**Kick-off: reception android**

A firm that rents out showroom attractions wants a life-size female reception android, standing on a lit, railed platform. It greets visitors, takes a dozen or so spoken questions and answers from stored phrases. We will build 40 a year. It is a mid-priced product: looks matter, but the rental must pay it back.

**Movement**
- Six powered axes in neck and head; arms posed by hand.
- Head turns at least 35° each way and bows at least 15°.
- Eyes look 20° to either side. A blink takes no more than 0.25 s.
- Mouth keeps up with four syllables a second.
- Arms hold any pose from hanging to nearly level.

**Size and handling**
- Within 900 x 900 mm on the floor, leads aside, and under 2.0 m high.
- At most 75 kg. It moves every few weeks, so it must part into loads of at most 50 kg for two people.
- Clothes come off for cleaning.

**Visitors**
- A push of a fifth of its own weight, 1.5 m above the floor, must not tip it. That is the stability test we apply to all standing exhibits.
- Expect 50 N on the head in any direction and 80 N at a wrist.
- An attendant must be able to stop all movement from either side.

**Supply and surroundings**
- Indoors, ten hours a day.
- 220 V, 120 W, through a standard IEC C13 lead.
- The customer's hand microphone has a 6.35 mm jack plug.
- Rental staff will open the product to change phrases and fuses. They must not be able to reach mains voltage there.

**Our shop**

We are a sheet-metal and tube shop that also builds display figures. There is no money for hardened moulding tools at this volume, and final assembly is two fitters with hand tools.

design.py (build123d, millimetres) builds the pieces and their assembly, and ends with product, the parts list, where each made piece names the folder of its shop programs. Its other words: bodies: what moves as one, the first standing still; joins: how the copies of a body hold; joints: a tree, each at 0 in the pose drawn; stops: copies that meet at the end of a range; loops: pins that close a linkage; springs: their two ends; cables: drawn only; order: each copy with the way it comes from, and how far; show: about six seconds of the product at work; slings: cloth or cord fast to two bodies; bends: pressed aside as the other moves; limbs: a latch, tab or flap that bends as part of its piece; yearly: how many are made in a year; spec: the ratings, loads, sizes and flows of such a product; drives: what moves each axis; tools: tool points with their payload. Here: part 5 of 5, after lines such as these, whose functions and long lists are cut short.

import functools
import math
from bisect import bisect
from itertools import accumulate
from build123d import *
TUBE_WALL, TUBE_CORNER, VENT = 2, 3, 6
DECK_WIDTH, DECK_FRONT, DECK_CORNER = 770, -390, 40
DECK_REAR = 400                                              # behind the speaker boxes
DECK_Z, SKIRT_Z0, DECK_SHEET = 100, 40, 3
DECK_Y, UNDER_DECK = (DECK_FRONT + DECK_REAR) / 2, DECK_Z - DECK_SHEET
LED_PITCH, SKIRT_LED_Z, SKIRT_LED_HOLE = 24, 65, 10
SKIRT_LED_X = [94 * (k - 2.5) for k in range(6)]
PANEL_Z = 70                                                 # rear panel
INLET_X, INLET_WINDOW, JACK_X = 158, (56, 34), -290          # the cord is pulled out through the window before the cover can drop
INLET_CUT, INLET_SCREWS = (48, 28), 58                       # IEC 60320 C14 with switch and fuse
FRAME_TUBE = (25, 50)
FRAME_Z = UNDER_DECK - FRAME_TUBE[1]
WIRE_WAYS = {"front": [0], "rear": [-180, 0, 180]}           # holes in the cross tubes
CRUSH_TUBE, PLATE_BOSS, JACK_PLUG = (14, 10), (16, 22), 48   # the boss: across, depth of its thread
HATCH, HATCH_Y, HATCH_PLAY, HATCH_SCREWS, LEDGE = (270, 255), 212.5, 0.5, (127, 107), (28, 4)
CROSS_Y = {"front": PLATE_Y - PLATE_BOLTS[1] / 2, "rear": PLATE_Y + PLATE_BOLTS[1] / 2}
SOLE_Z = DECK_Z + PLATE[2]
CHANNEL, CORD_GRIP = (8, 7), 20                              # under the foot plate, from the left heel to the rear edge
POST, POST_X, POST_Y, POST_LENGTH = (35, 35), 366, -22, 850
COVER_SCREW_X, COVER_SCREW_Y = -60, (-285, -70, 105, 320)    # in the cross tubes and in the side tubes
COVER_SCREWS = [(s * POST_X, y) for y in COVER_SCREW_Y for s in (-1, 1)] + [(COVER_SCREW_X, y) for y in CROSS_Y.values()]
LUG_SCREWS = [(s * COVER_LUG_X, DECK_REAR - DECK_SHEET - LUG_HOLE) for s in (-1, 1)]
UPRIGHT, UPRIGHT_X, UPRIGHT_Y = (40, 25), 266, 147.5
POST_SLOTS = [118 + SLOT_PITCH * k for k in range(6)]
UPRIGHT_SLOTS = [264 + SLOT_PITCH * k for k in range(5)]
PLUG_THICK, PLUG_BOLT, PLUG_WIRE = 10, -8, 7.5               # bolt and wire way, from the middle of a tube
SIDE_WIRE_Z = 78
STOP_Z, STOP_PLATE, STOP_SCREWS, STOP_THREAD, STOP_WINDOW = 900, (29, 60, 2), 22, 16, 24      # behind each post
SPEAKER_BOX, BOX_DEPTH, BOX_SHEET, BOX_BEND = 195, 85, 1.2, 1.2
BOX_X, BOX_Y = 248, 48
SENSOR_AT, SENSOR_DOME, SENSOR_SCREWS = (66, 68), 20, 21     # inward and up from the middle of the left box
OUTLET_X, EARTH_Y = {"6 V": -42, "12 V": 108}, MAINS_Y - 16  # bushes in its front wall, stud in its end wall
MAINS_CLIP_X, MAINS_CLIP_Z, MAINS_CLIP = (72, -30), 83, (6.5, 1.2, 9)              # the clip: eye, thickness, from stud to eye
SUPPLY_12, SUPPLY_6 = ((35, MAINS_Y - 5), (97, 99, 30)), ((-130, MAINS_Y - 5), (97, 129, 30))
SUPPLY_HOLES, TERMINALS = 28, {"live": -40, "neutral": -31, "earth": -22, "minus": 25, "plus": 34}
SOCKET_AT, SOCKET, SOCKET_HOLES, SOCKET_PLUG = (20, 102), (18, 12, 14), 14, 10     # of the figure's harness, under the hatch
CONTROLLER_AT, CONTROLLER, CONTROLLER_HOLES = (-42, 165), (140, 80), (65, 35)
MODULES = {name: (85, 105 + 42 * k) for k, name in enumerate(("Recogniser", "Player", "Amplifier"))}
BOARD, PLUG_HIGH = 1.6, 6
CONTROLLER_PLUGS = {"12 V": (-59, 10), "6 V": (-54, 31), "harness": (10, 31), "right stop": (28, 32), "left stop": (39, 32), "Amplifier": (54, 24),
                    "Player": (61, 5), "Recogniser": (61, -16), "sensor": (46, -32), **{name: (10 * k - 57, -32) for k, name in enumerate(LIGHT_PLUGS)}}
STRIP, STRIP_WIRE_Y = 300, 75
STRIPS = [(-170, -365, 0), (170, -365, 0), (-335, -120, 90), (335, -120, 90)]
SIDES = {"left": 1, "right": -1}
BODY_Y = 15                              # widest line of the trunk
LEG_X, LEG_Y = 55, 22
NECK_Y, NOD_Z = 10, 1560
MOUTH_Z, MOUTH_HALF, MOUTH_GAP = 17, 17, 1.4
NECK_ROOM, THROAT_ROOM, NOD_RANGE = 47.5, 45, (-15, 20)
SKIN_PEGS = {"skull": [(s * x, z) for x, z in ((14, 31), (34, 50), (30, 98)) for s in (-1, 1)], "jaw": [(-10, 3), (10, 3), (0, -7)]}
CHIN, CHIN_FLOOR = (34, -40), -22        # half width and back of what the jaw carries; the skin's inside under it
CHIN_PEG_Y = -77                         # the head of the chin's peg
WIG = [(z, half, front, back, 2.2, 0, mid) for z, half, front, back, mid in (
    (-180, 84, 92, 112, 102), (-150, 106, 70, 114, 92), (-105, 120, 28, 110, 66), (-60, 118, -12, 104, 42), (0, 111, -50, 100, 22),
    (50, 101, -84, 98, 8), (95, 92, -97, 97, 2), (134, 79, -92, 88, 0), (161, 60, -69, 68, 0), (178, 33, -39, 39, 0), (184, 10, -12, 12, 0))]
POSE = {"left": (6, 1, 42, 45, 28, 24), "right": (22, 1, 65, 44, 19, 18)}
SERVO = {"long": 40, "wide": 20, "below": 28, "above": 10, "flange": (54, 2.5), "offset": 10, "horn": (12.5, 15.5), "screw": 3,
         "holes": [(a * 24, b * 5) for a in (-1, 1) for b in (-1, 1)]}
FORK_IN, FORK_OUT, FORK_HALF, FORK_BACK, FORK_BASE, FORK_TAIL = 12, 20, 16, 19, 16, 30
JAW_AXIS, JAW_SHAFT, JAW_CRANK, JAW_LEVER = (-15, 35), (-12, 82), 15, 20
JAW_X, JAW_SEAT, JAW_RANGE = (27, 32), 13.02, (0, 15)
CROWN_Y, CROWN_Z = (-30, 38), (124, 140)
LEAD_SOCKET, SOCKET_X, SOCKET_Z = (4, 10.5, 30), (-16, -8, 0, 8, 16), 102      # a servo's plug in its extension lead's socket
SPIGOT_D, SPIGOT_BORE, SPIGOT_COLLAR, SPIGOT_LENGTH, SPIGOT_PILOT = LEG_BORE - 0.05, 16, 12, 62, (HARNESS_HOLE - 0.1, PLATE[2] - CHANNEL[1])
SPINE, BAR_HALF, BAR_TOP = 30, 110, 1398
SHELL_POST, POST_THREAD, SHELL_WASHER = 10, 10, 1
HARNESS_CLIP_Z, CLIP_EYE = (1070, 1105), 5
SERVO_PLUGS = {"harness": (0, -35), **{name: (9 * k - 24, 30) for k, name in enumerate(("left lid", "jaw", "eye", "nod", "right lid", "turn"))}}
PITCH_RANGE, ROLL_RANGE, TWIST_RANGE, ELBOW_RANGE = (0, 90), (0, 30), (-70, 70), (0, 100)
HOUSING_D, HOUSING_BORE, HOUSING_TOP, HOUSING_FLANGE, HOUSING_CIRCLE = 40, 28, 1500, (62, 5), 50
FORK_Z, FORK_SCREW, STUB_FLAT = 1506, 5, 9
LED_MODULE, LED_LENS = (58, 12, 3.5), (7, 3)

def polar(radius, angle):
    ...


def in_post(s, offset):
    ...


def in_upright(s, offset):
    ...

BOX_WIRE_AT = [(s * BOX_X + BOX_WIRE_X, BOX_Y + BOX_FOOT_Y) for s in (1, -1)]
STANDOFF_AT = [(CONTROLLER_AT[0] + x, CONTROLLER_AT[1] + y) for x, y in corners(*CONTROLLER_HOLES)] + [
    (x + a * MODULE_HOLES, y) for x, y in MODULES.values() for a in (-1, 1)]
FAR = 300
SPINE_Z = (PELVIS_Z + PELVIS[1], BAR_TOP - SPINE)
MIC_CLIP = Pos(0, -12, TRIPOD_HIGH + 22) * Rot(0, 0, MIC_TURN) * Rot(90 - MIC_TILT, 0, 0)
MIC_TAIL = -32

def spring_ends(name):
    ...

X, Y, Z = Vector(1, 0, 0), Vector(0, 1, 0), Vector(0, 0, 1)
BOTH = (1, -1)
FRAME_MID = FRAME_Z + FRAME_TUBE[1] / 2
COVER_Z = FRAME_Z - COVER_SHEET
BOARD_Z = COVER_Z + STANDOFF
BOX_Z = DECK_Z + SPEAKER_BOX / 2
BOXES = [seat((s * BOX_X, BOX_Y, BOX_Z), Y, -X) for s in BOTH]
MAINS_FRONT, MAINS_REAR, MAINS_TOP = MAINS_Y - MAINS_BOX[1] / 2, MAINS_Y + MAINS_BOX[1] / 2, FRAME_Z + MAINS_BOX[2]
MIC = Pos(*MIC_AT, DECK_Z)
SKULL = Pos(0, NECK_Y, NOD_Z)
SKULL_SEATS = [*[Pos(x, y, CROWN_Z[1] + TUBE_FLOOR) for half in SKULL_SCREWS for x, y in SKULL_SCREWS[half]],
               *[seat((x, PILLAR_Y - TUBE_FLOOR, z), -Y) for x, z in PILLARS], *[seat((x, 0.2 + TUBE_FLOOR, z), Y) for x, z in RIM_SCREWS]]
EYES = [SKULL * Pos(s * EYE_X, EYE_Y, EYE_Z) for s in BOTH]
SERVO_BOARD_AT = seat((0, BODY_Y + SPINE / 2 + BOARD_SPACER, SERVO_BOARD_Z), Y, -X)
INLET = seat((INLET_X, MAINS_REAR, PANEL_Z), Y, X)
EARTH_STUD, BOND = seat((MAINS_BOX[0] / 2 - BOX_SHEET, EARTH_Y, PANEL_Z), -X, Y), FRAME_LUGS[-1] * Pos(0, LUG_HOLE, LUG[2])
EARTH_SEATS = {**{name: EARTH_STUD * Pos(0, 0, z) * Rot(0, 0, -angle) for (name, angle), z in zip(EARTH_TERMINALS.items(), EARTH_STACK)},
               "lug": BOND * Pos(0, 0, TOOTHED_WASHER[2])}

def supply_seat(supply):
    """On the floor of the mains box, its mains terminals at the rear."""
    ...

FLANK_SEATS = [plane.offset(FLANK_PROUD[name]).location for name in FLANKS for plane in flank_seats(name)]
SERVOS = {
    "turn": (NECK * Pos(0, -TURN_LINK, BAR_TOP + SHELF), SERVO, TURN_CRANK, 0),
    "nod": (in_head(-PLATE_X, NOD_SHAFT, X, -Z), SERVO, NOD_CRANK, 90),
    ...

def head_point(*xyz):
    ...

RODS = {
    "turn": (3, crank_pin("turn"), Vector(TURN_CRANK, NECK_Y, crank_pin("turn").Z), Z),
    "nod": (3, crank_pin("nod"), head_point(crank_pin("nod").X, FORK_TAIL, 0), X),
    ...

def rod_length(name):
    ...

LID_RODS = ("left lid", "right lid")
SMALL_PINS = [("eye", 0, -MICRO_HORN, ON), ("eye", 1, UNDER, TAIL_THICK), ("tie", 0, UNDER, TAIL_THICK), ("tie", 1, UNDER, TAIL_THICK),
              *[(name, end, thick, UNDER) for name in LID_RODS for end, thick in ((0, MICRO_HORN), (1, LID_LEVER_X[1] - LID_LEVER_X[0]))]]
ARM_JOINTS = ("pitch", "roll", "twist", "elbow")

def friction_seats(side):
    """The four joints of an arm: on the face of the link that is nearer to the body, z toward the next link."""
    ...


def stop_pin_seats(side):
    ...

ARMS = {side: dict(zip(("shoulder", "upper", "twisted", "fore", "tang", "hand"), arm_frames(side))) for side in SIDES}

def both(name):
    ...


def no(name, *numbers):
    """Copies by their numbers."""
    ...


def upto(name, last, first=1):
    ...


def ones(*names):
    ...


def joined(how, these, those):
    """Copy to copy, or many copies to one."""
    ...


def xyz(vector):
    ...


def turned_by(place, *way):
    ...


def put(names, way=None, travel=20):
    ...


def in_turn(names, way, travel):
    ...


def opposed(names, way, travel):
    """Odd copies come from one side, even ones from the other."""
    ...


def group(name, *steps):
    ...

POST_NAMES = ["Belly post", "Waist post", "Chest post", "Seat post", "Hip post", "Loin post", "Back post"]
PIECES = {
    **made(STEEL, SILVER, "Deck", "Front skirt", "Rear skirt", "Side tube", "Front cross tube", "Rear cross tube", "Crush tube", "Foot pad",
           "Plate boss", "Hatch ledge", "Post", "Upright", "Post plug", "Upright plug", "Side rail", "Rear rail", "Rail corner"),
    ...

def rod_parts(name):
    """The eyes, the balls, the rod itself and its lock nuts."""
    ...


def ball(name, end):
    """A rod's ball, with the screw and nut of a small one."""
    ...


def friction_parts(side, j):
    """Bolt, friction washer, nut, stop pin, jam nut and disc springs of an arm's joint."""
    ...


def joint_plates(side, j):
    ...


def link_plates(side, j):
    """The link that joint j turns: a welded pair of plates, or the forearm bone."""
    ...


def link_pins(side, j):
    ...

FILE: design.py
def arm_bodies(side):
    k, own = 1 + (side == "right"), side.capitalize()
    carried = {"shoulder": [], "upper arm": [f"{own} arm pad-1", f"Top sleeve-{k}", f"Under sleeve-{k}"], "upper bone": [f"Elbow pad-{k}"],
               "forearm": [*[f"{name}-{k}" for name in ("Forearm pad", "Wrist spacer", "Wrist screw", "Wrist nut")],
                           *ones(*[f"{own} {name}" for name in ("hand wire", "hand", "outer sleeve", "inner sleeve")])]}
    return {f"{side} {body}": [*link_plates(side, j), *[friction_parts(side, n)[3] for n in link_pins(side, j)],
                               *[part for part in (friction_parts(side, j + 1) if j < 3 else ()) if "pin" not in part], *more]
            for j, (body, more) in enumerate(carried.items())}


BODIES = {
    "frame": ["Deck-1"],
    "neck": [*ones("Spindle", "Lever spacer", "Turn lever", "Turn stop pin", "Circlip", "Fork", "Lever screw", "Rod spacer", "Tail spacer", "Tail screw", "Tail nut"),
             "Lever set screw-1", *upto("Spindle bush", 2), *upto("Nod stop pin", 2), *upto("Neck bearing inner", 2), "Fork screw-1", *upto("Nod bearing", 2), *ball("turn", 1), *ball("nod", 1)],
    "head": [*ones(*both("side plate"), "Axle spacer", "Jaw axle", "Crown block", "Nod servo", "Jaw servo", "Jaw spring anchor", "Jaw spring", "Balance spring", "Eye carrier",
                   "Lid post", "Lid post screw", "Lid screw", "Lid nut", "Skull", "Skull cap", "Face skin", "Wig"),
             *upto("Nod bearing inner", 2), *upto("Jaw bearing inner", 2), *upto("Long spacer", 2), *upto("Short spacer", 6), *upto("Tie rod", 4), *upto("Tie nut", 10),
             *upto("Micro servo", 3), *upto("Servo screw", 12, 5), *upto("Nut strip", 4), *upto("Eye servo screw", 2), *upto("Lid servo screw", 4), *upto("Lead socket", len(SOCKET_X)),
             *upto("Anchor nut", 2), *upto("Carrier screw", 4), *upto("Lid bush", 2), *upto("Lid washer", 2), *upto("Skull screw", len(SKULL_SEATS))],
    "jaw": [*ones("Jaw", "Jaw pin", "Jaw spring pin"), *upto("Jaw bearing", 2), *ball("jaw", 1)],
    "left eye": ["Eyeball-1", "Iris-1", "Eye pin-1", *ball("tie", 1)],
    "right eye": ["Eyeball-2", "Iris-2", "Eye pin-2", *ball("tie", 0), *ball("eye", 1)],
    **{name: [f"{name.capitalize()}-1", f"{name.capitalize().replace('lid', 'lashes')}-1", *ball(name, 1)] for name in LID_RODS},
    "turn horn": ["Turn servo output-1", "Long horn-1", "Horn screw-1", "Crank screw-1", *ball("turn", 0)],
    "nod horn": ["Nod servo output-1", "Short horn-1", "Horn screw-2", "Crank screw-2", *ball("nod", 0)],
    "jaw horn": ["Jaw servo output-1", "Short horn-2", "Horn screw-3", "Crank screw-3", *ball("jaw", 0)],
    "eye horn": ["Micro servo output-1", "Eye horn-1", "Micro horn screw-1", *ball("eye", 0)],
    **{f"{name} horn": [f"Micro servo output-{k + 2}", f"Lid horn-{k + 1}", f"Micro horn screw-{k + 2}", *ball(name, 0)] for k, name in enumerate(LID_RODS)},
    **{f"{name} rod": [*rod_parts(name)[0], rod_parts(name)[2], *rod_parts(name)[3]] for name in RODS},
    **arm_bodies("left"), **arm_bodies("right"),
}


def side_joins(side):
    k, own = 1 + (side == "right"), side.capitalize()
    front, waist, flank, hip, yoke, shoulder, outer, inner, pad, hand, wire, sole, leg = ones(*[f"{own} {name}" for name in (
        "bodice front", "waist side", "bodice side", "dress side", "yoke front", "yoke side", "outer sleeve", "inner sleeve", "arm pad", "hand", "hand wire", "sole", "leg")])
    skirt = [("Dress front-1", hip), (f"{own} pocket welt-1", hip), *([(hip, "Skirt zip-1"), ("Skirt zip-1", "Dress back-1")] if side == "left" else [(hip, "Dress back-1")])]
    top, under = f"Top sleeve-{k}", f"Under sleeve-{k}"
    seams = [*skirt, (front, waist), (front, flank), (waist, flank), (waist, "Waist back-1"), (flank, "Bodice back-1"), (front, yoke), (yoke, shoulder), (shoulder, "Yoke back-1"),
             (front, "Zip-1"), (yoke, f"Collar flap-{k}"), (top, shoulder), (top, "Yoke back-1"), (top, under), (top, outer), (under, inner), (outer, inner)]
    glued = [(pad, f"Hanger-{k}"), (f"Elbow pad-{k}", f"Upper bone-{k}"), (f"Forearm pad-{k}", f"Forearm bone-{k}"),
             (sole, "Foot plate-1"), (f"{own} lashes-1", f"{own} lid-1"), (f"Iris-{k}", f"Eyeball-{k}"), (leg, f"Leg tube-{k}")]
    return [*[[*pair, "sew"] for pair in seams], *[[*pair, "glue"] for pair in glued], [hand, wire, "overmould"],
            *[[friction_parts(side, j)[3], joint_plates(side, j)[2], "press"] for j in range(4)], *[[*link_plates(side, j), "weld"] for j in range(3)]]


SPEAKER_BOXES = ones("Speaker box with sensor", "Speaker box")
JOINS = [
    *joined("weld", [*upto("Side tube", 2), *ones("Front cross tube", "Rear cross tube", "Front skirt", "Rear skirt")], "Deck-1"),
    *joined("weld", "Front cross tube-1", upto("Side tube", 2)), *joined("weld", "Rear cross tube-1", upto("Side tube", 2)),
    *joined("weld", "Front skirt-1", "Rear skirt-1"), *joined("weld", upto("Foot pad", 4), upto("Side tube", 2)),
    *joined("weld", upto("Crush tube", 2), upto("Side tube", 2)), *joined("weld", upto("Plate boss", 4), ones("Front cross tube", "Rear cross tube")),
    *joined("weld", upto("Hatch ledge", 2), "Deck-1"), *joined("weld", upto("Frame lug", 3), ones("Rear skirt", "Rear skirt", "Rear cross tube")),
    *joined("weld", upto("Post plug", 2), upto("Post", 2)), *joined("weld", upto("Upright plug", 2), upto("Upright", 2)),
    *joined("weld", upto("Post", 2), upto("Side rail", 2)), *joined("weld", upto("Side rail", 2), upto("Rail corner", 2)),
    *joined("weld", upto("Rail corner", 2) + upto("Upright", 2), "Rear rail-1"),
    *joined("weld", upto("Spigot", 4), ["Foot plate-1", "Pelvis-1"]), *joined("weld", ones("Pelvis", "Shoulder bar", *POST_NAMES), "Spine-1"),
    *joined("weld", upto("Leg tube", 2), upto("Spigot", 2)), *joined("clamp", upto("Leg clamp", 2), upto("Leg tube", 2)), *joined("clamp", upto("Leg tube", 2), no("Spigot", 3, 4)),
    *joined("weld", [*upto("End plate", 2), *upto("Bridge post", 2), "Servo shelf-1"], "Shoulder bar-1"),
    *joined("glue", upto("Rail cap", 2), upto("Side rail", 2)), *joined("glue", upto("White light", 6), "Front skirt-1"),
    *joined("glue", upto("White light", 18, 7), upto("Post", 2)), *joined("glue", upto("Blue light", 10), upto("Upright", 2)),
    *joined("glue", upto("Floor light", 4), "Bottom cover-1"),
    *joined("glue", upto("Harness clip", 2), "Spine-1"), ["Cord grip-1", "Foot plate-1", "glue"], ["Hatch grommet-1", "Deck hatch-1", "glue"],
    *joined("crimp", upto("Cover nut", len(COVER_SCREWS)), no("Side tube", 2, 1) * len(COVER_SCREW_Y) + ones("Front cross tube", "Rear cross tube")),
    *joined("crimp", upto("Servo board nut", 4), "Spine-1"),

    *joined("press", upto("Spindle bush", 2), "Spindle-1"), ["Jack plug-1", "Microphone socket-1", "press"], ["Harness plug-1", "Harness socket-1", "press"],
    *joined("press", upto("Cable bush", 4), [f"{way.capitalize()} cross tube-1" for way in WIRE_WAYS for _ in WIRE_WAYS[way]]),
    *joined("press", upto("Snap bush", 4), "Deck-1"), *joined("press", upto("Snap bush", 8, 5), ones("Bottom cover", "Mains box")),
    *joined("press", upto("Harness bush", 5), [*ones("Pelvis", "Deck", "Deck"), *upto("Side tube", 2)]),
    *joined("press", upto("Standoff", len(STANDOFF_AT)), "Bottom cover-1"),
    *joined("press", upto("Speaker stud", 8), SPEAKER_BOXES), *joined("press", upto("Box nut", 4), SPEAKER_BOXES),
    ["Tripod-1", "Deck-1", "rests"], ["Microphone-1", "Tripod-1", "clamp"],
    *joined("glue", ones("Waist strip", *both("hip strip")), "Front hip shell-1"), *joined("glue", ones("Waist strip", *both("chest strip")), "Chest shell-1"),
    *joined("glue", upto("Neck bearing inner", 2), "Spindle-1"),      # retaining compound
    ["Neck skin-1", "Neck shell-1", "press"], *joined("glue", upto("Lead socket", len(SOCKET_X)), "Crown block-1"),
    *joined("press", upto("Neck bearing", 2), "Neck housing-1"), *joined("press", upto("Nod bearing", 2), "Fork-1"), *joined("glue", upto("Jaw bearing", 2), "Jaw-1"),
    *joined("press", upto("Nod stop pin", 2), "Fork-1"), ["Turn stop pin-1", "Turn lever-1", "press"], *joined("glue", upto("Eye pin", 2), upto("Eyeball", 2)),
    ["Face skin-1", "Skull-1", "snap"],      # the heads of its pegs are drawn through and locked with a bead of silicone; the lower cheeks stay free to stretch
    ["Wig-1", "Skull cap-1", "glue"],      # on hook-and-loop patches, so that it lifts off
    ["Waist back-1", "Bodice back-1", "sew"], ["Bodice back-1", "Yoke back-1", "sew"], ["Collar band-1", "Yoke back-1", "sew"],
    *side_joins("left"), *side_joins("right"),
]


def hinge(name, on, moves, at, axis, span=None, **more):
    return {"name": name, "type": "hinge", "on": on, "moves": moves, "at": xyz(at), "axis": xyz(axis), **({"range": list(span)} if span else {}), **more}


ARM_RANGES = dict(zip(ARM_JOINTS, (PITCH_RANGE, ROLL_RANGE, TWIST_RANGE, ELBOW_RANGE)))


def arm_span(side, joint):
    return [end - POSE[side][ARM_JOINTS.index(joint)] for end in ARM_RANGES[joint]]


def arm_joints(side):
    s, arm = SIDES[side], ARMS[side]
    bodies = ["frame", *arm_bodies(side)]
    axes = [-X, turned_by(arm["shoulder"], 0, -s, 0), turned_by(arm["upper"], 0, 0, -s), turned_by(arm["twisted"], -1, 0, 0)]
    parted = {f"{other} twist": -POSE[other][2] for other in SIDES if other in ("right", side)}
    after = {"pitch": {**parted, f"{side} roll": 15}, "roll": parted, "elbow": {**parted, f"{side} roll": 15}}
    lifted = {**({"right twist": parted["right twist"], "right roll": 25} if side == "left" else {}), f"{side} pitch": 40}
    return [hinge(f"{side} {joint}", bodies[j], bodies[j + 1], place.position, axes[j], arm_span(side, joint),
                  holds_by=[friction_parts(side, j)[1], joint_plates(side, j)[1]], after=after.get(joint, lifted))
            for j, (joint, place) in enumerate(zip(ARM_JOINTS, friction_seats(side)))]


def arm_stops(side):
    return [{"joint": f"{side} {joint}", "at": end, "between": [friction_parts(side, j)[3], joint_plates(side, j)[3]]} for j, joint in enumerate(ARM_JOINTS) for end in arm_span(side, joint)]


# Rod: the body that its first ball is on, the body that its second ball is on, the body that carries the servo
LINKAGES = {"turn": ("turn horn", "neck", "frame"), "nod": ("nod horn", "neck", "head"), "jaw": ("jaw horn", "jaw", "head"), "eye": ("eye horn", "right eye", "head"),
            "tie": ("right eye", "left eye", None), **{name: (f"{name} horn", name, "head") for name in LID_RODS}}
JOINTS = [
    hinge("neck turn", "frame", "neck", (0, NECK_Y, HOUSING_TOP), Z, (-40, 40)),
    hinge("neck nod", "neck", "head", SKULL.position, X, NOD_RANGE),
    hinge("jaw", "head", "jaw", head_point(0, *JAW_AXIS), X, JAW_RANGE),      # the controller keeps nod plus jaw within 20 degrees, clear of the throat
    hinge("eyes", "head", "right eye", EYES[1].position, Z, (-25, 25)),
    hinge("left eye", "head", "left eye", EYES[0].position, Z),
    *[hinge(name, "head", name, eye.position, X, (0, 40)) for name, eye in zip(LID_RODS, EYES)],
    *[hinge(f"{name} servo", LINKAGES[name][2], f"{name} horn", SERVOS[name][0].position, RODS[name][3]) for name in SERVOS],
    *[hinge(f"{name} rod", LINKAGES[name][0], f"{name} rod", RODS[name][1], RODS[name][3]) for name in RODS],
    *arm_joints("left"), *arm_joints("right"),
]


def rod_group(name):
    (first, second), balls, rod, nuts = rod_parts(name)
    way = (RODS[name][2] - RODS[name][1]).normalized()
    return group(f"{name} rod", put([first, balls[0]]), put(rod, way, 12), *in_turn(nuts, way, rod_length(name)), put([second, balls[1]], way, 12))


def pinned(name, end):
    """The screw through a small ball, and its nut."""
    _, screw, nut = ball(name, end)
    way = RODS[name][3] * math.copysign(1, next(pin[2] for pin in SMALL_PINS if pin[:2] == (name, end)))
    return [put(screw, way, 11), put(nut, -way, 3)]


def light_steps(name, first, count, back, out):
    """A module goes in through the side slot, then forward into its window."""
    return [{"put": upto(name, first + count * (j + 1) - 1, first + count * j), "path": [[0, back, 0], [s * out, 0, 0]]} for j, s in enumerate((-1, 1))]


def speaker_steps(k, *more):
    four = [4 * k - 3, 4 * k - 2, 4 * k - 1, 4 * k]
    return [group(f"speaker {k}", put(SPEAKER_BOXES[k - 1]), put(no("Box nut", 2 * k - 1, 2 * k), Z, 5), put(no("Speaker stud", *four), -Y, 12), put(f"Speaker-{k}", Y, 90),
                  put(no("Speaker nut", *four), Y, 10), *more, put(f"Speaker back-{k}", Y, 25), put(no("Back screw", *four[:2]), X, 10), put(no("Back screw", *four[2:]), -X, 10)),
            put(f"@speaker {k}", Z, 10)]


def stop_steps(k):
    return [group(f"stop {k}", put(f"Stop plate-{k}"), put(f"Stop button-{k}", Y, 22), put(f"Stop button nut-{k}", -Y, 20)),
            put(f"@stop {k}", Y, 22), put(no("Stop plate screw", 2 * k - 1, 2 * k), Y, 11)]


def lid_steps(side):
    name, k, way = f"{side} lid", 1 + (side == "right"), X * SIDES[side]
    return [rod_group(name), group(name, put(f"{name.capitalize()}-1"), put(f"Lid bush-{k}", -way, 8), put(f"@{name} rod", -way, 8), *pinned(name, 1)),
            group(f"{name} servo", put(no("Micro servo", k + 1) + no("Micro servo output", k + 1)), put(f"Lid horn-{k}", -way, 8), put(f"Micro horn screw-{k + 1}", -way, 8))]


def arm_steps(side):
    k, s, own, arm = 1 + (side == "right"), SIDES[side], side.capitalize(), ARMS[side]
    ways, pin_ways = ([turned_by(place, 0, 0, 1) for place in seats(side)] for seats in (friction_seats, stop_pin_seats))
    out, fore_x, fore_z = turned_by(arm["upper"], s, 0, 0), turned_by(arm["fore"], 1, 0, 0), turned_by(arm["fore"], 0, 0, 1)
    weld_ways = [ways[0], ways[1], -ways[3]]

    def link(j):
        """Welded first, then its stop pins are pressed in."""
        first, *second = link_plates(side, j)
        return [put(first), *[put(plate, weld_ways[j], 10) for plate in second], *[put(friction_parts(side, n)[3], pin_ways[n], 8) for n in link_pins(side, j)]]

    def tightened(j, name):
        bolt, washer, nut, _, jam, *springs = friction_parts(side, j)
        return [*([put(bolt, -ways[j], 27)] if j else []), *in_turn([washer, f"@{side} {name}"], ways[j], 20), *in_turn([*springs, nut, jam], ways[j], 13)]
    return [group(f"{side} hand", put(f"{own} hand wire-1"), {"put": [f"{own} hand-1"], "in_place": "poured"}),
            group(f"{side} forearm", *link(3), put(f"Forearm pad-{k}", -fore_z, 150), put(f"Wrist screw-{k}", fore_x, 27), put(f"Wrist spacer-{k}", -fore_x, 20),
                  put(f"@{side} hand", -fore_x, 13), put(f"Wrist nut-{k}", -fore_x, 10)),
            group(f"{side} upper bone", *link(2)), group(f"{side} hanger", *link(1)),
            group(f"{side} arm", *link(0), *tightened(1, "hanger"), *tightened(2, "upper bone"), *tightened(3, "forearm"),
                  put(f"Elbow pad-{k}", turned_by(arm["twisted"], 0, 1, 0), 60),
                  put(f"{own} outer sleeve-1", fore_x * s, 45), put(f"{own} inner sleeve-1", fore_x * -s, 45), put(f"Under sleeve-{k}", -out, 30)),
            *tightened(0, "arm"), put(f"{own} arm pad-1", out, 45), put(f"Top sleeve-{k}", out, 65)]


# The platform lies on trestles until its cover is on: nothing goes in from below after that.
PLATFORM_STEPS = [
    put("Deck-1"), put(upto("Side tube", 2) + upto("Hatch ledge", 2), -Z, 60), put(ones("Front cross tube", "Rear cross tube"), -Z, 60),
    put(upto("Crush tube", 2) + upto("Plate boss", 4), -Z, 60), put(upto("Foot pad", 4), -Z, 10),
    *in_turn(ones("Front skirt", "Rear skirt"), -Z, 60), put(upto("Frame lug", 3), -Z, 20), put(upto("Cable bush", 4), -Y, 30), put(upto("White light", 6), Y, 10),
    put(upto("Snap bush", 4), Z, 8), put(no("Harness bush", 2, 3), -Z, 8), *opposed(no("Harness bush", 4, 5), -X, 8),
    *[step for k in range(1, 5) for step in (group(f"foot {k}", put(f"Levelling foot-{k}"), put(f"Foot nut-{k}", Z, 25)), put(f"@foot {k}", -Z, 20))],
    put("Microphone socket-1", Y, 42), put("Socket nut-1", -Y, 38), put(upto("Cover nut", len(COVER_SCREWS)), -Z, 12),
]
# The incoming earth's nut is drawn tight before the other terminals go on.
MAINS_STEPS = [
    put("Mains box-1"), put(upto("Clip stud", 2), Y, 12), put(no("Snap bush", 7, 8), -Y, 8),
    put("Mains inlet-1", Y, 32), put(upto("Inlet screw", 2), Y, 12), put(upto("Inlet nut", 2), -Y, 10), put("Earth screw-1", X, 18),
    *in_turn([*ones("Earth washer", "Earth terminal", "Earth first nut"), *upto("Earth terminal", 4, 2), "Earth nut-1"], -X, 16),
    put(upto("Mains clip", 2), -Y, 10), put(upto("Clip nut", 2), -Y, 10),
]
RAILING_STEPS = [
    group("railing", put("Rear rail-1"), *opposed(upto("Rail corner", 2), X, 10), put(upto("Side rail", 2), -Y, 30), put(upto("Post", 2) + upto("Upright", 2), -Z, 10),
          put(upto("Post plug", 2) + upto("Upright plug", 2), -Z, 15), put(upto("Rail cap", 2), -Y, 20),
          *light_steps("White light", 7, len(POST_SLOTS), POST[1] / 2 - TUBE_WALL - 0.25, 30), *light_steps("Blue light", 1, len(UPRIGHT_SLOTS), UPRIGHT[1] / 2 - TUBE_WALL - 0.25, 30),
          *stop_steps(1), *stop_steps(2)),
    put("@railing", Z, 20), put(upto("Spring washer M8", 4), -Z, 10), put(upto("Post bolt", 2) + upto("Upright bolt", 2), -Z, 70),
    *speaker_steps(1, put("Motion sensor-1", Y, 90), put(upto("Sensor screw", 2), -Y, 8)), *speaker_steps(2),
    put(upto("Box screw", 4), -Z, 60),
    group("mains box", *MAINS_STEPS),
    group("electronics", put("Bottom cover-1"), put(no("Snap bush", 5, 6), Z, 8), put(upto("Standoff", len(STANDOFF_AT)), -Z, 10), put("@mains box", Z, 10),
          put(ones("Light supply", "Servo supply", "Harness socket"), Z, 45), put(upto("Supply screw", 4) + upto("Socket screw", 2), -Z, 10),
          put("Mains lid-1", Z, 16), *opposed(upto("Mains lid screw", 4), -X, 8), put(upto("Floor light", 4), -Z, 5)),
    # No lead joins the cover to the platform until it is screwed on: the earth lead and all plugs are reached through the hatch.
    put("@electronics", -Z, 55), put(upto("Cover screw", len(COVER_SCREWS + LUG_SCREWS)), -Z, 10),
    *in_turn(["Earth washer-2", "Earth terminal-5", "Bond screw-1"], Z, 50), put(ones("Controller board", *MODULES), Z, 60), put(upto("Board screw", len(STANDOFF_AT)), Z, 8),
]
BODY_STEPS = [
    put("Foot plate-1"), put(upto("Spigot", 2), Z, 10), put(upto("Leg tube", 2), Z, 55),
    *[put([boot, sole], Z, 780) for boot, sole in zip(ones(*both("boot")), ones(*both("sole")))], put(ones(*both("leg")), Z, 680), put(upto("Leg clamp", 2), Z, 20),
    group("body frame", put("Pelvis-1"), put(no("Spigot", 3, 4), -Z, 10), *in_turn(ones("Spine", "Shoulder bar"), Z, 10), *opposed(upto("End plate", 2), X, 10),
          put(ones(*POST_NAMES[:3]), -Y, 10), put(ones(*POST_NAMES[3:]), Y, 10), put([*ones("Servo shelf", "Harness bush"), *upto("Bridge post", 2)], Z, 40),
          put(upto("Servo board nut", 4), Y, 11), put(upto("Harness clip", 2), X, 10), *opposed(no("Joint bolt", 1, 5), -X, 27)),
    put("@body frame", Z, 55), *opposed(upto("Leg screw", 2), Y, 18), put("Cord grip-1", Y, 22),
    put(upto("Board spacer", 4), Y, 10), put("Servo board-1", Y, 10), put(upto("Servo board screw", 4), Y, 18),
    put(ones("Turn servo", "Turn servo output"), Z, 40), put(upto("Servo screw", 4), Z, 10), *in_turn(ones("Long horn", "Horn screw"), Z, 8),
    rod_group("turn"), group("lever", put("Turn lever-1"), put("Turn stop pin-1", Z, 8), put("@turn rod", -Z, 8), put("Lever screw-1", -Z, 14)),
    group("neck drive", put("Neck housing-1"), put(ones("Neck bearing", "Neck bearing inner"), Z, 65), put("Bearing spacer-1", Z, 58),
          put(["Neck bearing-2", "Neck bearing inner-2"], Z, 10), put("Neck bridge-1", -Z, 10), put(upto("Housing screw", 4), Z, 12), put("Spindle-1", Z, 82),
          *in_turn(["Lever spacer-1", "@lever", "Circlip-1"], -Z, 22), put("Lever set screw-1", Y, 8), *opposed(upto("Spindle bush", 2), -Z, 7)),
    put("@neck drive", Z, 20), put([*upto("Bridge screw", 4), "Crank screw-1"], Z, 14),
    group("front shell", put("Front hip shell-1"), put("Waist strip-1", Y, 30), put("Chest shell-1", -Y, 30), *opposed(ones(*both("hip strip"), *both("chest strip")), -X, 20)),
    put("@front shell", -Y, 140), put(upto("Shell washer", 3), -Y, 5), put(upto("Shell screw", 3), -Y, 12),
    group("neck cover", put("Neck shell-1"), put("Neck skin-1", Z, 200)), put("@neck cover", Z, 150), put("Neck shell screw-1", Y, 8),
]
HEAD_STEPS = [
    rod_group("eye"), rod_group("tie"), rod_group("nod"), rod_group("jaw"), *lid_steps("left"), *lid_steps("right"),
    group("lids", put("Lid post-1"), put("@left lid", X, 10), put("@right lid", -X, 10), *opposed(upto("Lid washer", 2), X, 4), put("Lid screw-1", X, 27), put("Lid nut-1", -X, 6)),
    group("eyeballs", put("@tie rod"), put(upto("Eyeball", 2), Z, 8), put(upto("Iris", 2), -Y, 5), *pinned("tie", 0), *pinned("tie", 1), put("@eye rod", -Z, 8), *pinned("eye", 1)),
    group("eyes", put("Eye carrier-1"), put(ones("Micro servo", "Micro servo output"), Z, 20), put(upto("Eye servo screw", 2), Z, 8), put("Eye horn-1", Z, 6),
          put("Micro horn screw-1", Z, 7), put("@eyeballs", -Y, 40), put(upto("Eye pin", 2), Z, 22), *pinned("eye", 0),
          put("@lids", -Y, 50), put("Lid post screw-1", Y, 18), *[{"put": [f"@{side} lid servo"], "path": [[1.8 * s, 0, 0], [0, -25, 0]]} for side, s in SIDES.items()],
          put(no("Lid servo screw", 1, 2), X, 8), put(no("Lid servo screw", 3, 4), -X, 8), *pinned("left lid", 0), *pinned("right lid", 0)),
    group("right plate", put("Right side plate-1"), put(ones("Nod servo", "Nod servo output"), X, 32), put(upto("Nut strip", 2), X, 12), put(upto("Servo screw", 8, 5), -X, 10),
          put("Short horn-1", X, 6), put("Horn screw-2", X, 8),
          group("anchor", put("Jaw spring anchor-1"), put("Anchor nut-1", X, 8)), put("@anchor", -X, 8), put("Anchor nut-2", X, 5)),
    group("left plate", put("Left side plate-1"), put(ones("Jaw servo", "Jaw servo output"), -X, 16), put(upto("Nut strip", 4, 3), -X, 30), put(upto("Servo screw", 12, 9), X, 10),
          put("Short horn-2", X, 6), put("Horn screw-3", X, 8)),
    group("jaw", put("Jaw-1"), *[put([f"Jaw bearing-{k}", f"Jaw bearing inner-{k}"], X * s, 6) for k, s in enumerate(BOTH, 1)], put("Jaw spring pin-1", -X, 8)),
    group("head", put("Fork-1"), *opposed(upto("Nod stop pin", 2), X, 9), put(["Nod bearing-2", "Nod bearing inner-2"], -X, 6),
          put("Axle spacer-1", X, 38), put(["Nod bearing-1", "Nod bearing inner-1"], X, 6),
          put("Tie rod-1", X, 64), *opposed(upto("Short spacer", 2), X, 12), put("@right plate", -X, 30), put("Tie nut-2", -X, 8),
          put(["Rod spacer-1"], Y, 15), put("@nod rod", Y, 20), put("Crank screw-2", X, 12), put("Tail spacer-1", Y, 15), put("Tail screw-1", -X, 47), put("Tail nut-1", X, 7),
          put(upto("Tie rod", 4, 2), X, 10), put(no("Tie nut", 4, 6, 8), -X, 8),
          put([*upto("Long spacer", 2), "Crown block-1"], X, 56), put(["Balance spring-1", *upto("Lead socket", len(SOCKET_X))], Y, 15),
          put("@eyes", X, 25), put(no("Carrier screw", 3, 4), -X, 11),
          put("@left plate", X, 35), put(no("Tie nut", 1, 3, 5, 7) + no("Carrier screw", 1, 2), X, 11),
          *opposed(no("Short spacer", 3, 4), X, 5), put("@jaw", -Y, 60), put("Jaw axle-1", X, 82), *opposed(no("Short spacer", 5, 6), X, 9), *opposed(no("Tie nut", 9, 10), X, 8),
          put("@jaw rod", X, 10), put(["Crank screw-3", "Jaw pin-1"], X, 17), put("Jaw spring-1", -Y, 15),
          put("Skull-1", -Y, 95), put(no("Skull screw", 5, 6), -Y, 50), put(no("Skull screw", 1, 2), Z, 40), put("Face skin-1", -Y, 100), put(ones(*both("lashes")), -Y, 10),
          put("Skull cap-1", Y, 70), put(no("Skull screw", 7, 8), Y, 60), put(no("Skull screw", 3, 4), Z, 40)),
    put("@head", Z, 80), put("Fork screw-1", Y, 45),
]
# Skirt and jacket are sewn first. The skirt is wrapped round and zipped; the open jacket is drawn up the arms, which are then bolted to the shoulders.
DRESS_STEPS = [
    *in_turn(ones("Back hip shell", "Back hatch"), Y, 120), put(upto("Shell washer", 7, 4), Y, 5), put(upto("Shell screw", 7, 4), Y, 12),
    *[put(f"Flank screw-{k}", turned_by(place, 0, 0, 1), 11) for k, place in enumerate(FLANK_SEATS, 1)],
    put("Yoke back-1", Y, 90), put("Collar band-1", Y, 75), put("Skirt zip-1", X, 20), put("Dress back-1", Y, 110), put("Waist back-1", Y, 100), put("Bodice back-1", Y, 90),
    *in_turn(ones(*both("yoke side"), *both("yoke front"), "Dress front", *both("dress side"), *both("bodice front"), *both("waist side"), *both("bodice side"), "Zip"), -Y, 120),
    put(upto("Collar flap", 2) + ones(*both("pocket welt")), -Y, 30), *arm_steps("left"), *arm_steps("right"), put("Wig-1", Z, 380),
]
# The figure is built on its foot plate, which is screwed to the bench; then it is set on the platform, bolted down, and plugged in through the hatch.
FIGURE_STEPS = [
    group("figure", *BODY_STEPS, *HEAD_STEPS, *DRESS_STEPS), {"put": ["@figure"], "path": [[0, 0, 10], [0, -300, 0]]}, put(upto("Plate bolt", 4), Z, 32),
    put("Harness plug-1", Z, 50), group("hatch", put("Deck hatch-1"), put("Hatch grommet-1", -Y, 28)), put("@hatch", Z, 10), put(upto("Hatch screw", 4), Z, 10),
    group("microphone", put("Tripod-1"), put("Microphone-1", turned_by(MIC_CLIP, 0, 0, 1), 100)), put("@microphone", Z, 20), put("Jack plug-1", Y, 22),
]


def cable(d, finish, *corners):
    """A cable that rounds its corners; a word among them names the body that carries those after it."""
    body, stops, through = "frame", [], []
    for corner in corners:
        if isinstance(corner, str):
            body = corner
        else:
            stops.append((body, Vector(corner)))
    legs = [b - a for (_, a), (_, b) in zip(stops, stops[1:])]
    room = [leg.length * (0.48 if 0 < k < len(legs) - 1 else 0.95) for k, leg in enumerate(legs)]
    for k, (body, point) in enumerate(stops[1:-1]):
        back = min(max(4 * d * math.tan(math.radians(legs[k].get_angle(legs[k + 1]) / 2)), d), room[k], room[k + 1])
        through += [(body, point + way.normalized() * step, way) for way, step in ((legs[k], -back), (legs[k + 1], back))]
    return {"d": d, "finish": finish, "through": [[body, xyz(point), xyz(way.normalized())] for body, point, way in [(*stops[0], legs[0]), *through, (*stops[-1], legs[-1])]]}


def rising(foot, height):
    return [foot, (foot[0], foot[1], height)]


def from_plug(name, height):
    x, y = CONTROLLER_PLUGS[name]
    return rising((CONTROLLER_AT[0] + x, CONTROLLER_AT[1] + y, BOARD_Z + BOARD + PLUG_HIGH), height)


def to_module(name, x, s, height):
    """Down onto the header at the rear (1) or at the front (-1)."""
    return rising((MODULES[name][0] + x, MODULES[name][1] + s * 15, BOARD_Z + BOARD + 8), height)[::-1]


def terminal(supply, name, lead, high=10):
    """Straight out of a supply's terminal strip."""
    return [(supply_seat(supply) * Pos(TERMINALS[name], supply[1][1] / 2 + out, high)).position for out in (0, lead)]


def from_earth(name, lead=10):
    """Straight out of a ring terminal."""
    return [(EARTH_SEATS[name] * Pos(14 + out, 0, 2)).position for out in (0, lead)]


def out_of_box(rail, dx, dz, before, after):
    return [(OUTLET_X[rail] + dx, MAINS_FRONT + y, PANEL_Z + dz) for y in (before, -after)]


def through_bush(which, k, dx, dz, before=22, after=22):
    """From the middle bay outward."""
    s = 1 if which == "rear" else -1
    return [(WIRE_WAYS[which][k] + dx, CROSS_Y[which] + s * out, FRAME_MID + dz) for out in (-before - FRAME_TUBE[0] / 2, after + FRAME_TUBE[0] / 2)]


def from_servo_board(name, out):
    return [(SERVO_BOARD_AT * Pos(*SERVO_PLUGS[name], BOARD + z)).position for z in (PLUG_HIGH, PLUG_HIGH + out)]


BLACK_LEAD, WHITE_LEAD, RED_LEAD, SERVO_LEAD = "black rubber", "white plastic", "red plastic", "#c8641e plastic"
LIVE, NEUTRAL, EARTH = "#6b3a1c plastic", "#2456c8 plastic", "#9dc41e plastic"
LANE, MODULE_END, BEHIND_LIGHT = UNDER_DECK - 9, LED_MODULE[0] / 2, TUBE_WALL + LED_MODULE[2] / 2
MAINS_CORES = {"live": (LIVE, 210), "neutral": (NEUTRAL, 330), "earth": (EARTH, 90)}      # colour, and place in the eye of a clip


def mains_cables():
    """Double-insulated cores along the rear of the mains box, with insulated latching receptacles at the inlet and twin ferrules at the first supply."""
    (eye, thick, reach), past_inlet = MAINS_CLIP, INLET_X - INLET_CUT[0] / 2 - 8
    starts = {name: [(INLET * Pos(x, 0, -28 - out)).position for out in (0, lead)] for name, x, lead in (("live", -8, 11), ("neutral", 0, 17), ("earth", 16, 8))}
    cores = [cable(3, EARTH, *starts["earth"], *from_earth("inlet", 8)[::-1])]
    starts["earth"] = from_earth("supplies")
    for k, (name, (colour, angle)) in enumerate(MAINS_CORES.items()):
        first, second, (dy, dz) = terminal(SUPPLY_12, name, 12 + 5 * k, 13), terminal(SUPPLY_6, name, 10 + 4 * k), polar(1.7, angle)
        along_wall = [(end[1].X, MAINS_REAR - BOX_SHEET - thick - eye / 2 - dy, MAINS_CLIP_Z - reach + dz) for end in (first, second)]
        cores += [cable(3, colour, *starts[name], (past_inlet, starts[name][1].Y, starts[name][1].Z), *terminal(SUPPLY_12, name, 18)[::-1]),
                  cable(3, colour, *first, *along_wall, *second[::-1])]
    return cores


def rail_cables():
    """Both rails leave by the front wall of the mains box, away from the mains. 0 V and the platform are earthed."""
    leads = [cable(2.4, EARTH, *from_earth("0 V", 8), *terminal(SUPPLY_12, "minus", 50, 7)[::-1]),
             cable(2.4, EARTH, *from_earth("platform"), *out_of_box("12 V", 1, 3, 16, MAINS_FRONT - STRIP_WIRE_Y), (-40, STRIP_WIRE_Y, BOND.position.Z), *from_earth("lug", 20)[::-1])]
    for supply, rail in ((SUPPLY_6, "6 V"), (SUPPLY_12, "12 V")):
        for colour, pole, side in ((RED_LEAD, "plus", -2), (BLACK_LEAD, "minus", 2)):
            start, out = terminal(supply, pole, 5)
            leads.append(cable(2.4, colour, start, out, *out_of_box(rail, side, -1, out.Y - MAINS_FRONT, 13 + side),
                               *[(x + side, y, z) for x, y, z in from_plug(rail, PANEL_Z + 8 + side)[::-1]]))
    return leads


def sound_cables():
    tail, plug = (MIC * MIC_CLIP * Pos(0, 0, MIC_TAIL - 36)).position, (MIC * MIC_CLIP * Pos(0, 0, MIC_TAIL - 150)).position
    edge, lying = -DECK_WIDTH / 2, DECK_Z + 2.6
    speakers = [cable(3, BLACK_LEAD, *to_module("Amplifier", 6 * s, 1, LANE - 6)[::-1], (x, MAINS_FRONT - 14, LANE - 6), *rising((x, y, FRAME_MID - 5), BOX_Z - 75),
                      (s * BOX_X, y, BOX_Z - 60), (s * BOX_X, y, BOX_Z - 38)) for s, (x, y) in zip(BOTH, BOX_WIRE_AT)]
    (x, y), sensor = BOX_WIRE_AT[0], (BOXES[0] * Pos(*SENSOR_AT, BOX_SHEET + 16)).position
    return [cable(5, BLACK_LEAD, tail, (plug.X, plug.Y, lying + 2), (edge + 75, 22, lying), (edge - 30, 22, lying), (edge - 45, 70, 2.6), (edge - 30, DECK_REAR + 130, 2.6),
                  (JACK_X, DECK_REAR + 130, 2.6), (JACK_X, DECK_REAR + 85, PANEL_Z), (JACK_X, DECK_REAR + JACK_PLUG, PANEL_Z)),
            cable(3, BLACK_LEAD, *to_module("Recogniser", 10, -1, LANE - 10)[::-1], (SOCKET_AT[0], STRIP_WIRE_Y, LANE - 4), (JACK_X, CONTROLLER_AT[1] - 25, PANEL_Z), (JACK_X, DECK_REAR - 26, PANEL_Z)),
            *[cable(3, BLACK_LEAD, *from_plug(name, LANE - 4), *to_module(name, -8, s, LANE - 4)) for name, s in (("Recogniser", 1), ("Player", -1))],
            cable(3, RED_LEAD, *from_plug("Amplifier", LANE), *to_module("Amplifier", 8, -1, LANE)),
            cable(3, BLACK_LEAD, *to_module("Player", 12, 1, LANE - 8)[::-1], *to_module("Amplifier", -10, -1, LANE - 8)), *speakers,
            cable(2.2, BLACK_LEAD, *from_plug("sensor", LANE - 8), *rising((x - 4, y + 3, LANE - 8), DECK_Z + 10), (sensor.X, y + 20, BOX_Z - 70), (sensor.X, y + 20, sensor.Z), sensor)]


def up_the_post(s, plug, beside):
    """From the controller through the rear cross tube and a side tube into the foot of a post."""
    x, y = in_post(s, PLUG_WIRE + beside)
    return [*from_plug(plug, LANE), *through_bush("rear", 1 + s, 2 * beside, 4)[::-1], (x - s * 50, y, SIDE_WIRE_Z), *rising((x, y, SIDE_WIRE_Z), DECK_Z + 30)]


def stop_cable(side):
    x, y = in_post(SIDES[side], PLUG_WIRE + 2)
    return cable(3, RED_LEAD, *up_the_post(SIDES[side], f"{side} stop", 2)[:-1], (x, y, STOP_Z - 60), (x, POST_Y + 2, STOP_Z - 35), (x, POST_Y + 2, STOP_Z - STOP_THREAD / 2 + 0.5))


def light_cables(side):
    """The post, whose upper jumpers loop out of its inner slots, the upright, and the strips."""
    s = SIDES[side]
    post, upright, d = s * POST_X, s * UPRIGHT_X, 2.2
    post_y, upright_y = POST_Y - POST[1] / 2 + BEHIND_LIGHT, UPRIGHT_Y - UPRIGHT[1] / 2 + BEHIND_LIGHT
    posts, uprights = ([DECK_Z + z for z in slots] for slots in (POST_SLOTS, UPRIGHT_SLOTS))
    strip_z, (_, front, _), (flank, middle, _) = COVER_Z - d / 2, STRIPS[1], STRIPS[3]
    return [cable(d, WHITE_LEAD, *up_the_post(s, f"{side} post", -2), (post, post_y, DECK_Z + 65), (post, post_y, posts[0] - MODULE_END)),
            cable(d, WHITE_LEAD, (post, post_y, posts[0] + MODULE_END), (post, post_y, posts[1] - MODULE_END)),
            *[cable(d, WHITE_LEAD, *rising((post, post_y, low + MODULE_END), low + 48), (post, POST_Y, low + 72), (post, POST_Y, z - 21), (post - s * 30, POST_Y, z - 21),
                    (post - s * 42, POST_Y, z - 9), (post - s * 42, POST_Y, z + 9), (post - s * 30, POST_Y, z + 21), (post, POST_Y, z + 21),
                    (post, post_y + LED_MODULE[2] / 2, z + 21)) for low, z in zip(posts[1:], posts[2:])],
            cable(d, WHITE_LEAD, *from_plug(f"{side} upright", LANE - 10), *rising((*in_upright(s, PLUG_WIRE), LANE - 10), DECK_Z + 120),
                  (upright, upright_y, DECK_Z + 190), (upright, upright_y, uprights[0] - MODULE_END)),
            *[cable(d, WHITE_LEAD, (upright, upright_y, low + MODULE_END), (upright, upright_y, z - MODULE_END)) for low, z in zip(uprights, uprights[1:])],
            cable(d, WHITE_LEAD, *from_plug("floor", LANE - 4), (s * BOX_X, CONTROLLER_AT[1] - 45, LANE - 4), *rising((s * flank, STRIP_WIRE_Y, FRAME_MID), strip_z - 10),
                  (s * flank, middle + STRIP / 2 + 12, strip_z), (s * flank, middle + STRIP / 2, strip_z)),
            cable(d, WHITE_LEAD, (s * (STRIPS[1][0] + STRIP / 2), front, strip_z), (s * flank, front, strip_z), (s * flank, middle - STRIP / 2, strip_z))]


def skirt_cables():
    y, end = DECK_FRONT + DECK_SHEET + LED_MODULE[2] / 2, SKIRT_LED_X[0] - MODULE_END
    return [cable(2.2, WHITE_LEAD, *from_plug("skirt", LANE - 4), *through_bush("rear", 1, 0, 6)[::-1], *through_bush("front", 0, 0, 4, 14),
                  (end - 24, y + 40, SKIRT_LED_Z), (end - 24, y, SKIRT_LED_Z), (end, y, SKIRT_LED_Z)),
            *[cable(2.2, WHITE_LEAD, (a + MODULE_END, y, SKIRT_LED_Z), (b - MODULE_END, y, SKIRT_LED_Z)) for a, b in zip(SKIRT_LED_X, SKIRT_LED_X[1:])]]


# In the order of the sockets: the extension lead's place in the spindle's bore, and the way of the servo's own lead
HEAD_LEADS = {
    "right lid": (234, [(-36, -37, 121), (-36, -22, 121), (-34, 28, 113), (-14, 28, 113)]),
    "nod": (162, [(-43, 15, 55), (-43, 15, 47), (-38, 34, 47), (-34, 30, 111), (-12, 30, 111)]),
    "eye": (270, [(1, -21, 52.5), (1, -4, 52.5), (-4, 24, 100)]),
    "jaw": (18, [(6, -12, 72), (6, -12, 62), (6, 6, 62), (8, 24, 104)]),
    "left lid": (90, [(36, -37, 121), (36, -22, 124), (34, 28, 113), (14, 28, 113)]),
}


def servo_cables():
    def leads(socket_x, name):
        (angle, way), (plug, out) = HEAD_LEADS[name], from_servo_board(name, 12)
        (x, y), past_post, socket_y = polar(3, angle), out.X + math.copysign(SHELL_POST / 2, out.X), CROWN_Y[1] + LEAD_SOCKET[1] / 2
        lane, over = 13 + socket_x / 8, CROWN_Z[1] + 5
        return [cable(1.3, SERVO_LEAD, plug, out, (past_post, out.Y, out.Z + 35), (past_post, out.Y, BAR_TOP - 14), (x, out.Y - 6, BAR_TOP + 10), (x, NECK_Y + y, BAR_TOP + 10),
                      "neck", (x, NECK_Y + y, FORK_Z + FORK_BASE + 8), (socket_x / 5, NECK_Y + 12, NOD_Z - 14),
                      "head", *[head_point(*point) for point in ((socket_x / 5 + 3, 12, 16), (lane, 24, 44), (lane, 30, 74), (socket_x, socket_y, SOCKET_Z - 12), (socket_x, socket_y, SOCKET_Z))]),
                cable(1.3, SERVO_LEAD, "head", *[head_point(*point) for point in (*way, (socket_x / 4, 17, 116), (socket_x / 4, 17, over), (socket_x / 4, 28, over),
                                                                                 (socket_x, socket_y, over), (socket_x, socket_y, SOCKET_Z + LEAD_SOCKET[2]))])]
    plug, out = from_servo_board("turn", 12)
    case = SERVOS["turn"][0] * Pos(-SERVO["offset"] - SERVO["long"] / 2, 0, 4 - SERVO["below"])
    x, y, z = case.position
    return [*[lead for socket in zip(SOCKET_X, HEAD_LEADS) for lead in leads(*socket)],
            cable(1.3, SERVO_LEAD, plug, out, (x - 12, out.Y, z - 30), (x - 12, y, z - 30), (x - 12, y, z), (x, y, z))]


def harness():
    """From the controller to the socket; and from the plug, with a loop to spare, through the hatch's notch, under the foot plate and up the left leg."""
    (plug, out), (x, y) = from_servo_board("harness", 20), SOCKET_AT
    notch, lying = HATCH_Y - HATCH[1] / 2, DECK_Z + CHANNEL[1] / 2
    return [cable(5, BLACK_LEAD, *from_plug("harness", LANE - 4), (x + 23, y + 70, PANEL_Z), (x + 23, y + 35, FRAME_Z + 5), (x + 23, y, FRAME_Z + 5), (x + SOCKET[1] / 2, y, FRAME_Z + 5)),
            cable(5, BLACK_LEAD, *rising((x, y, FRAME_Z + SOCKET[2] + SOCKET_PLUG), LANE + 4), (x, y + 50, LANE + 4), (LEG_X, y + 50, LANE + 2), (LEG_X, notch + 19, LANE + 2),
                  (LEG_X, notch + 3, lying), *rising((LEG_X, LEG_Y - 5, lying), lying + 32), *rising((LEG_X, LEG_Y, SOLE_Z + SPIGOT_LENGTH), SPINE_Z[0] + 50),
                  *[(SPINE / 2 + CLIP_EYE, BODY_Y, z + dz) for z, dz in zip(HARNESS_CLIP_Z, (-30, 30))],
                  (16, out.Y, out.Z - 60), (14, out.Y, out.Z - 40), out, plug)]

# Supply rails
#   220 V, 0.7 A: inlet with switch and fuse -> both supplies; earth -> stud in the mains box, under a nut of its own -> both supplies, 0 V and the platform.
#   Mains stays inside the closed, earthed box; the bay under the hatch, the railing and the figure carry 12 V at most.
#   12 V, 5 A from the light supply -> 5 A fuse on the controller: 32 lights 2.2 A through a MOSFET, amplifier 1 A, relay coil, 5 V converter.
#   5 V, 0.5 A from the converter: controller, motion sensor, recogniser (microphone lead), player (audio lead to the amplifier, two speaker leads).
#   6 V, 10 A from the servo supply -> 7.5 A fuse -> relay -> socket under the hatch -> harness (2 x 1 mm2 and data) up the left leg -> servo board;
#   7.2 A if all stall. The board measures each servo's current, and switches all six off when one draws over 60 % of its stall current for 1 s,
#   or over its rated current for 20 s; it tries again after a minute. Resettable fuses, which trip below the stall currents, back it up.
#   The turn servo plugs into the board; five extension leads run through the spindle to the sockets on the crown block, which take the head servos' own leads.
#   On the controller, sockets of one kind have one pin-out: no lead fits where it would do harm.
#   Both stop buttons lie in series in the relay's coil circuit and cut the 6 V rail. Each servo holds its driver and potentiometer; there are no brakes.
CABLES = [*mains_cables(), *rail_cables(), *sound_cables(), *light_cables("left"), *light_cables("right"), *skirt_cables(), *harness(), *servo_cables(), *map(stop_cable, SIDES)]

product = {
    "name": "Reception android on a lit platform",
    "yearly": 40,
    "pieces": PIECES,
    "bodies": BODIES,
    "joins": JOINS,
    "joints": JOINTS,
    "loops": [*[{"between": [f"{name} rod", LINKAGES[name][1]], "at": xyz(RODS[name][2]), "axis": xyz(RODS[name][3])} for name in RODS],
              {"between": ["chin", "jaw"], "type": "ball", "at": xyz(head_point(0, CHIN_PEG_Y, SKIN_PEGS["jaw"][-1][1])), "axis": [1, 0, 0]}],
    "stops": [*arm_stops("left"), *arm_stops("right")],
    "drives": [
        {"joint": "neck turn", "by": ones("Turn servo", "Turn servo output"), "rated": 0.7, "peak": 2.0, "speed": 60},
        {"joint": "neck nod", "by": ones("Nod servo", "Nod servo output"), "rated": 1.3, "peak": 3.8, "speed": 45},
        {"joint": "jaw", "by": ones("Jaw servo", "Jaw servo output"), "rated": 0.45, "peak": 1.4, "speed": 150},
        {"joint": "eyes", "by": ones("Micro servo", "Micro servo output"), "rated": 0.1, "peak": 0.32, "speed": 200},
        *[{"joint": name, "by": [f"Micro servo-{k}", f"Micro servo output-{k}"], "rated": 0.08, "peak": 0.23, "speed": 400} for k, name in enumerate(LID_RODS, 2)]],
    "tools": [{"on": "Face skin-1", "at": xyz(head_point(0, -88, MOUTH_Z)), "payload_kg": 0}],
    "springs": [{"copy": f"{name}-1", "from": [body, xyz(head_point(*spring_ends(name)[0]))], "to": ["head", xyz(head_point(*spring_ends(name)[1]))]}
                for name, body in (("Jaw spring", "jaw"), ("Balance spring", "neck"))],
    # The jaw carries chin and lower lip by their pegs, and the cheeks stretch
    "limbs": [{"name": "chin", "of": "Face skin-1", "box": [[-CHIN[0], -FAR, -FAR], [*CHIN, MOUTH_Z]], "at": xyz(head_point(0, *JAW_AXIS)),
               "axis": [1, 0, 0], "range": list(JAW_RANGE)}],
    # The sleeves are sewn into the jacket and to each other, and fold as the arms are posed
    "slings": [sling for k, side in enumerate(SIDES, 1) for sling in ([f"Top sleeve-{k}", "frame", f"{side} upper arm"], *[
        [f"{side.capitalize()} {half} sleeve-1", f"{side} upper arm", f"{side} forearm"] for half in ("outer", "inner")])],
    "bends": [["Face skin-1", "Jaw-1"], *[[lashes, "Face skin-1"] for lashes in ones(*both("lashes"))],
              *[[sleeve, f"Upper bone-{k}"] for half in ("outer", "inner") for k, sleeve in enumerate(ones(*both(f"{half} sleeve")), 1)]],
    # Rails, drivers and leads are listed above CABLES.
    "cables": CABLES,
    "order": [*PLATFORM_STEPS, *RAILING_STEPS, *FIGURE_STEPS],
    "show": [
        {"light": True, "seconds": 0.3},
        {"move": {"eyes": -22, "neck turn": -32}, "seconds": 0.9},
        {"move": {"left lid": 40, "right lid": 40}, "seconds": 0.2},
        {"move": {"left lid": 0, "right lid": 0}, "seconds": 0.2},
        {"move": {"eyes": 20, "neck turn": 30}, "seconds": 1.2},
        {"move": {"eyes": 0, "neck turn": 0, "neck nod": -6}, "seconds": 0.7},
        *[{"move": {"jaw": angle}, "seconds": 0.25} for angle in (10, 2, 12, 0)],
        {"move": {"neck nod": 15, "left lid": 30, "right lid": 30}, "seconds": 0.8},
        {"move": {"neck nod": 0, "left lid": 0, "right lid": 0}, "seconds": 0.8}],
    "spec": {"grams": 61000, "volts": 220, "watts": 120, "size": [DECK_WIDTH, None, NOD_Z + WIG[-1][0]]},
}
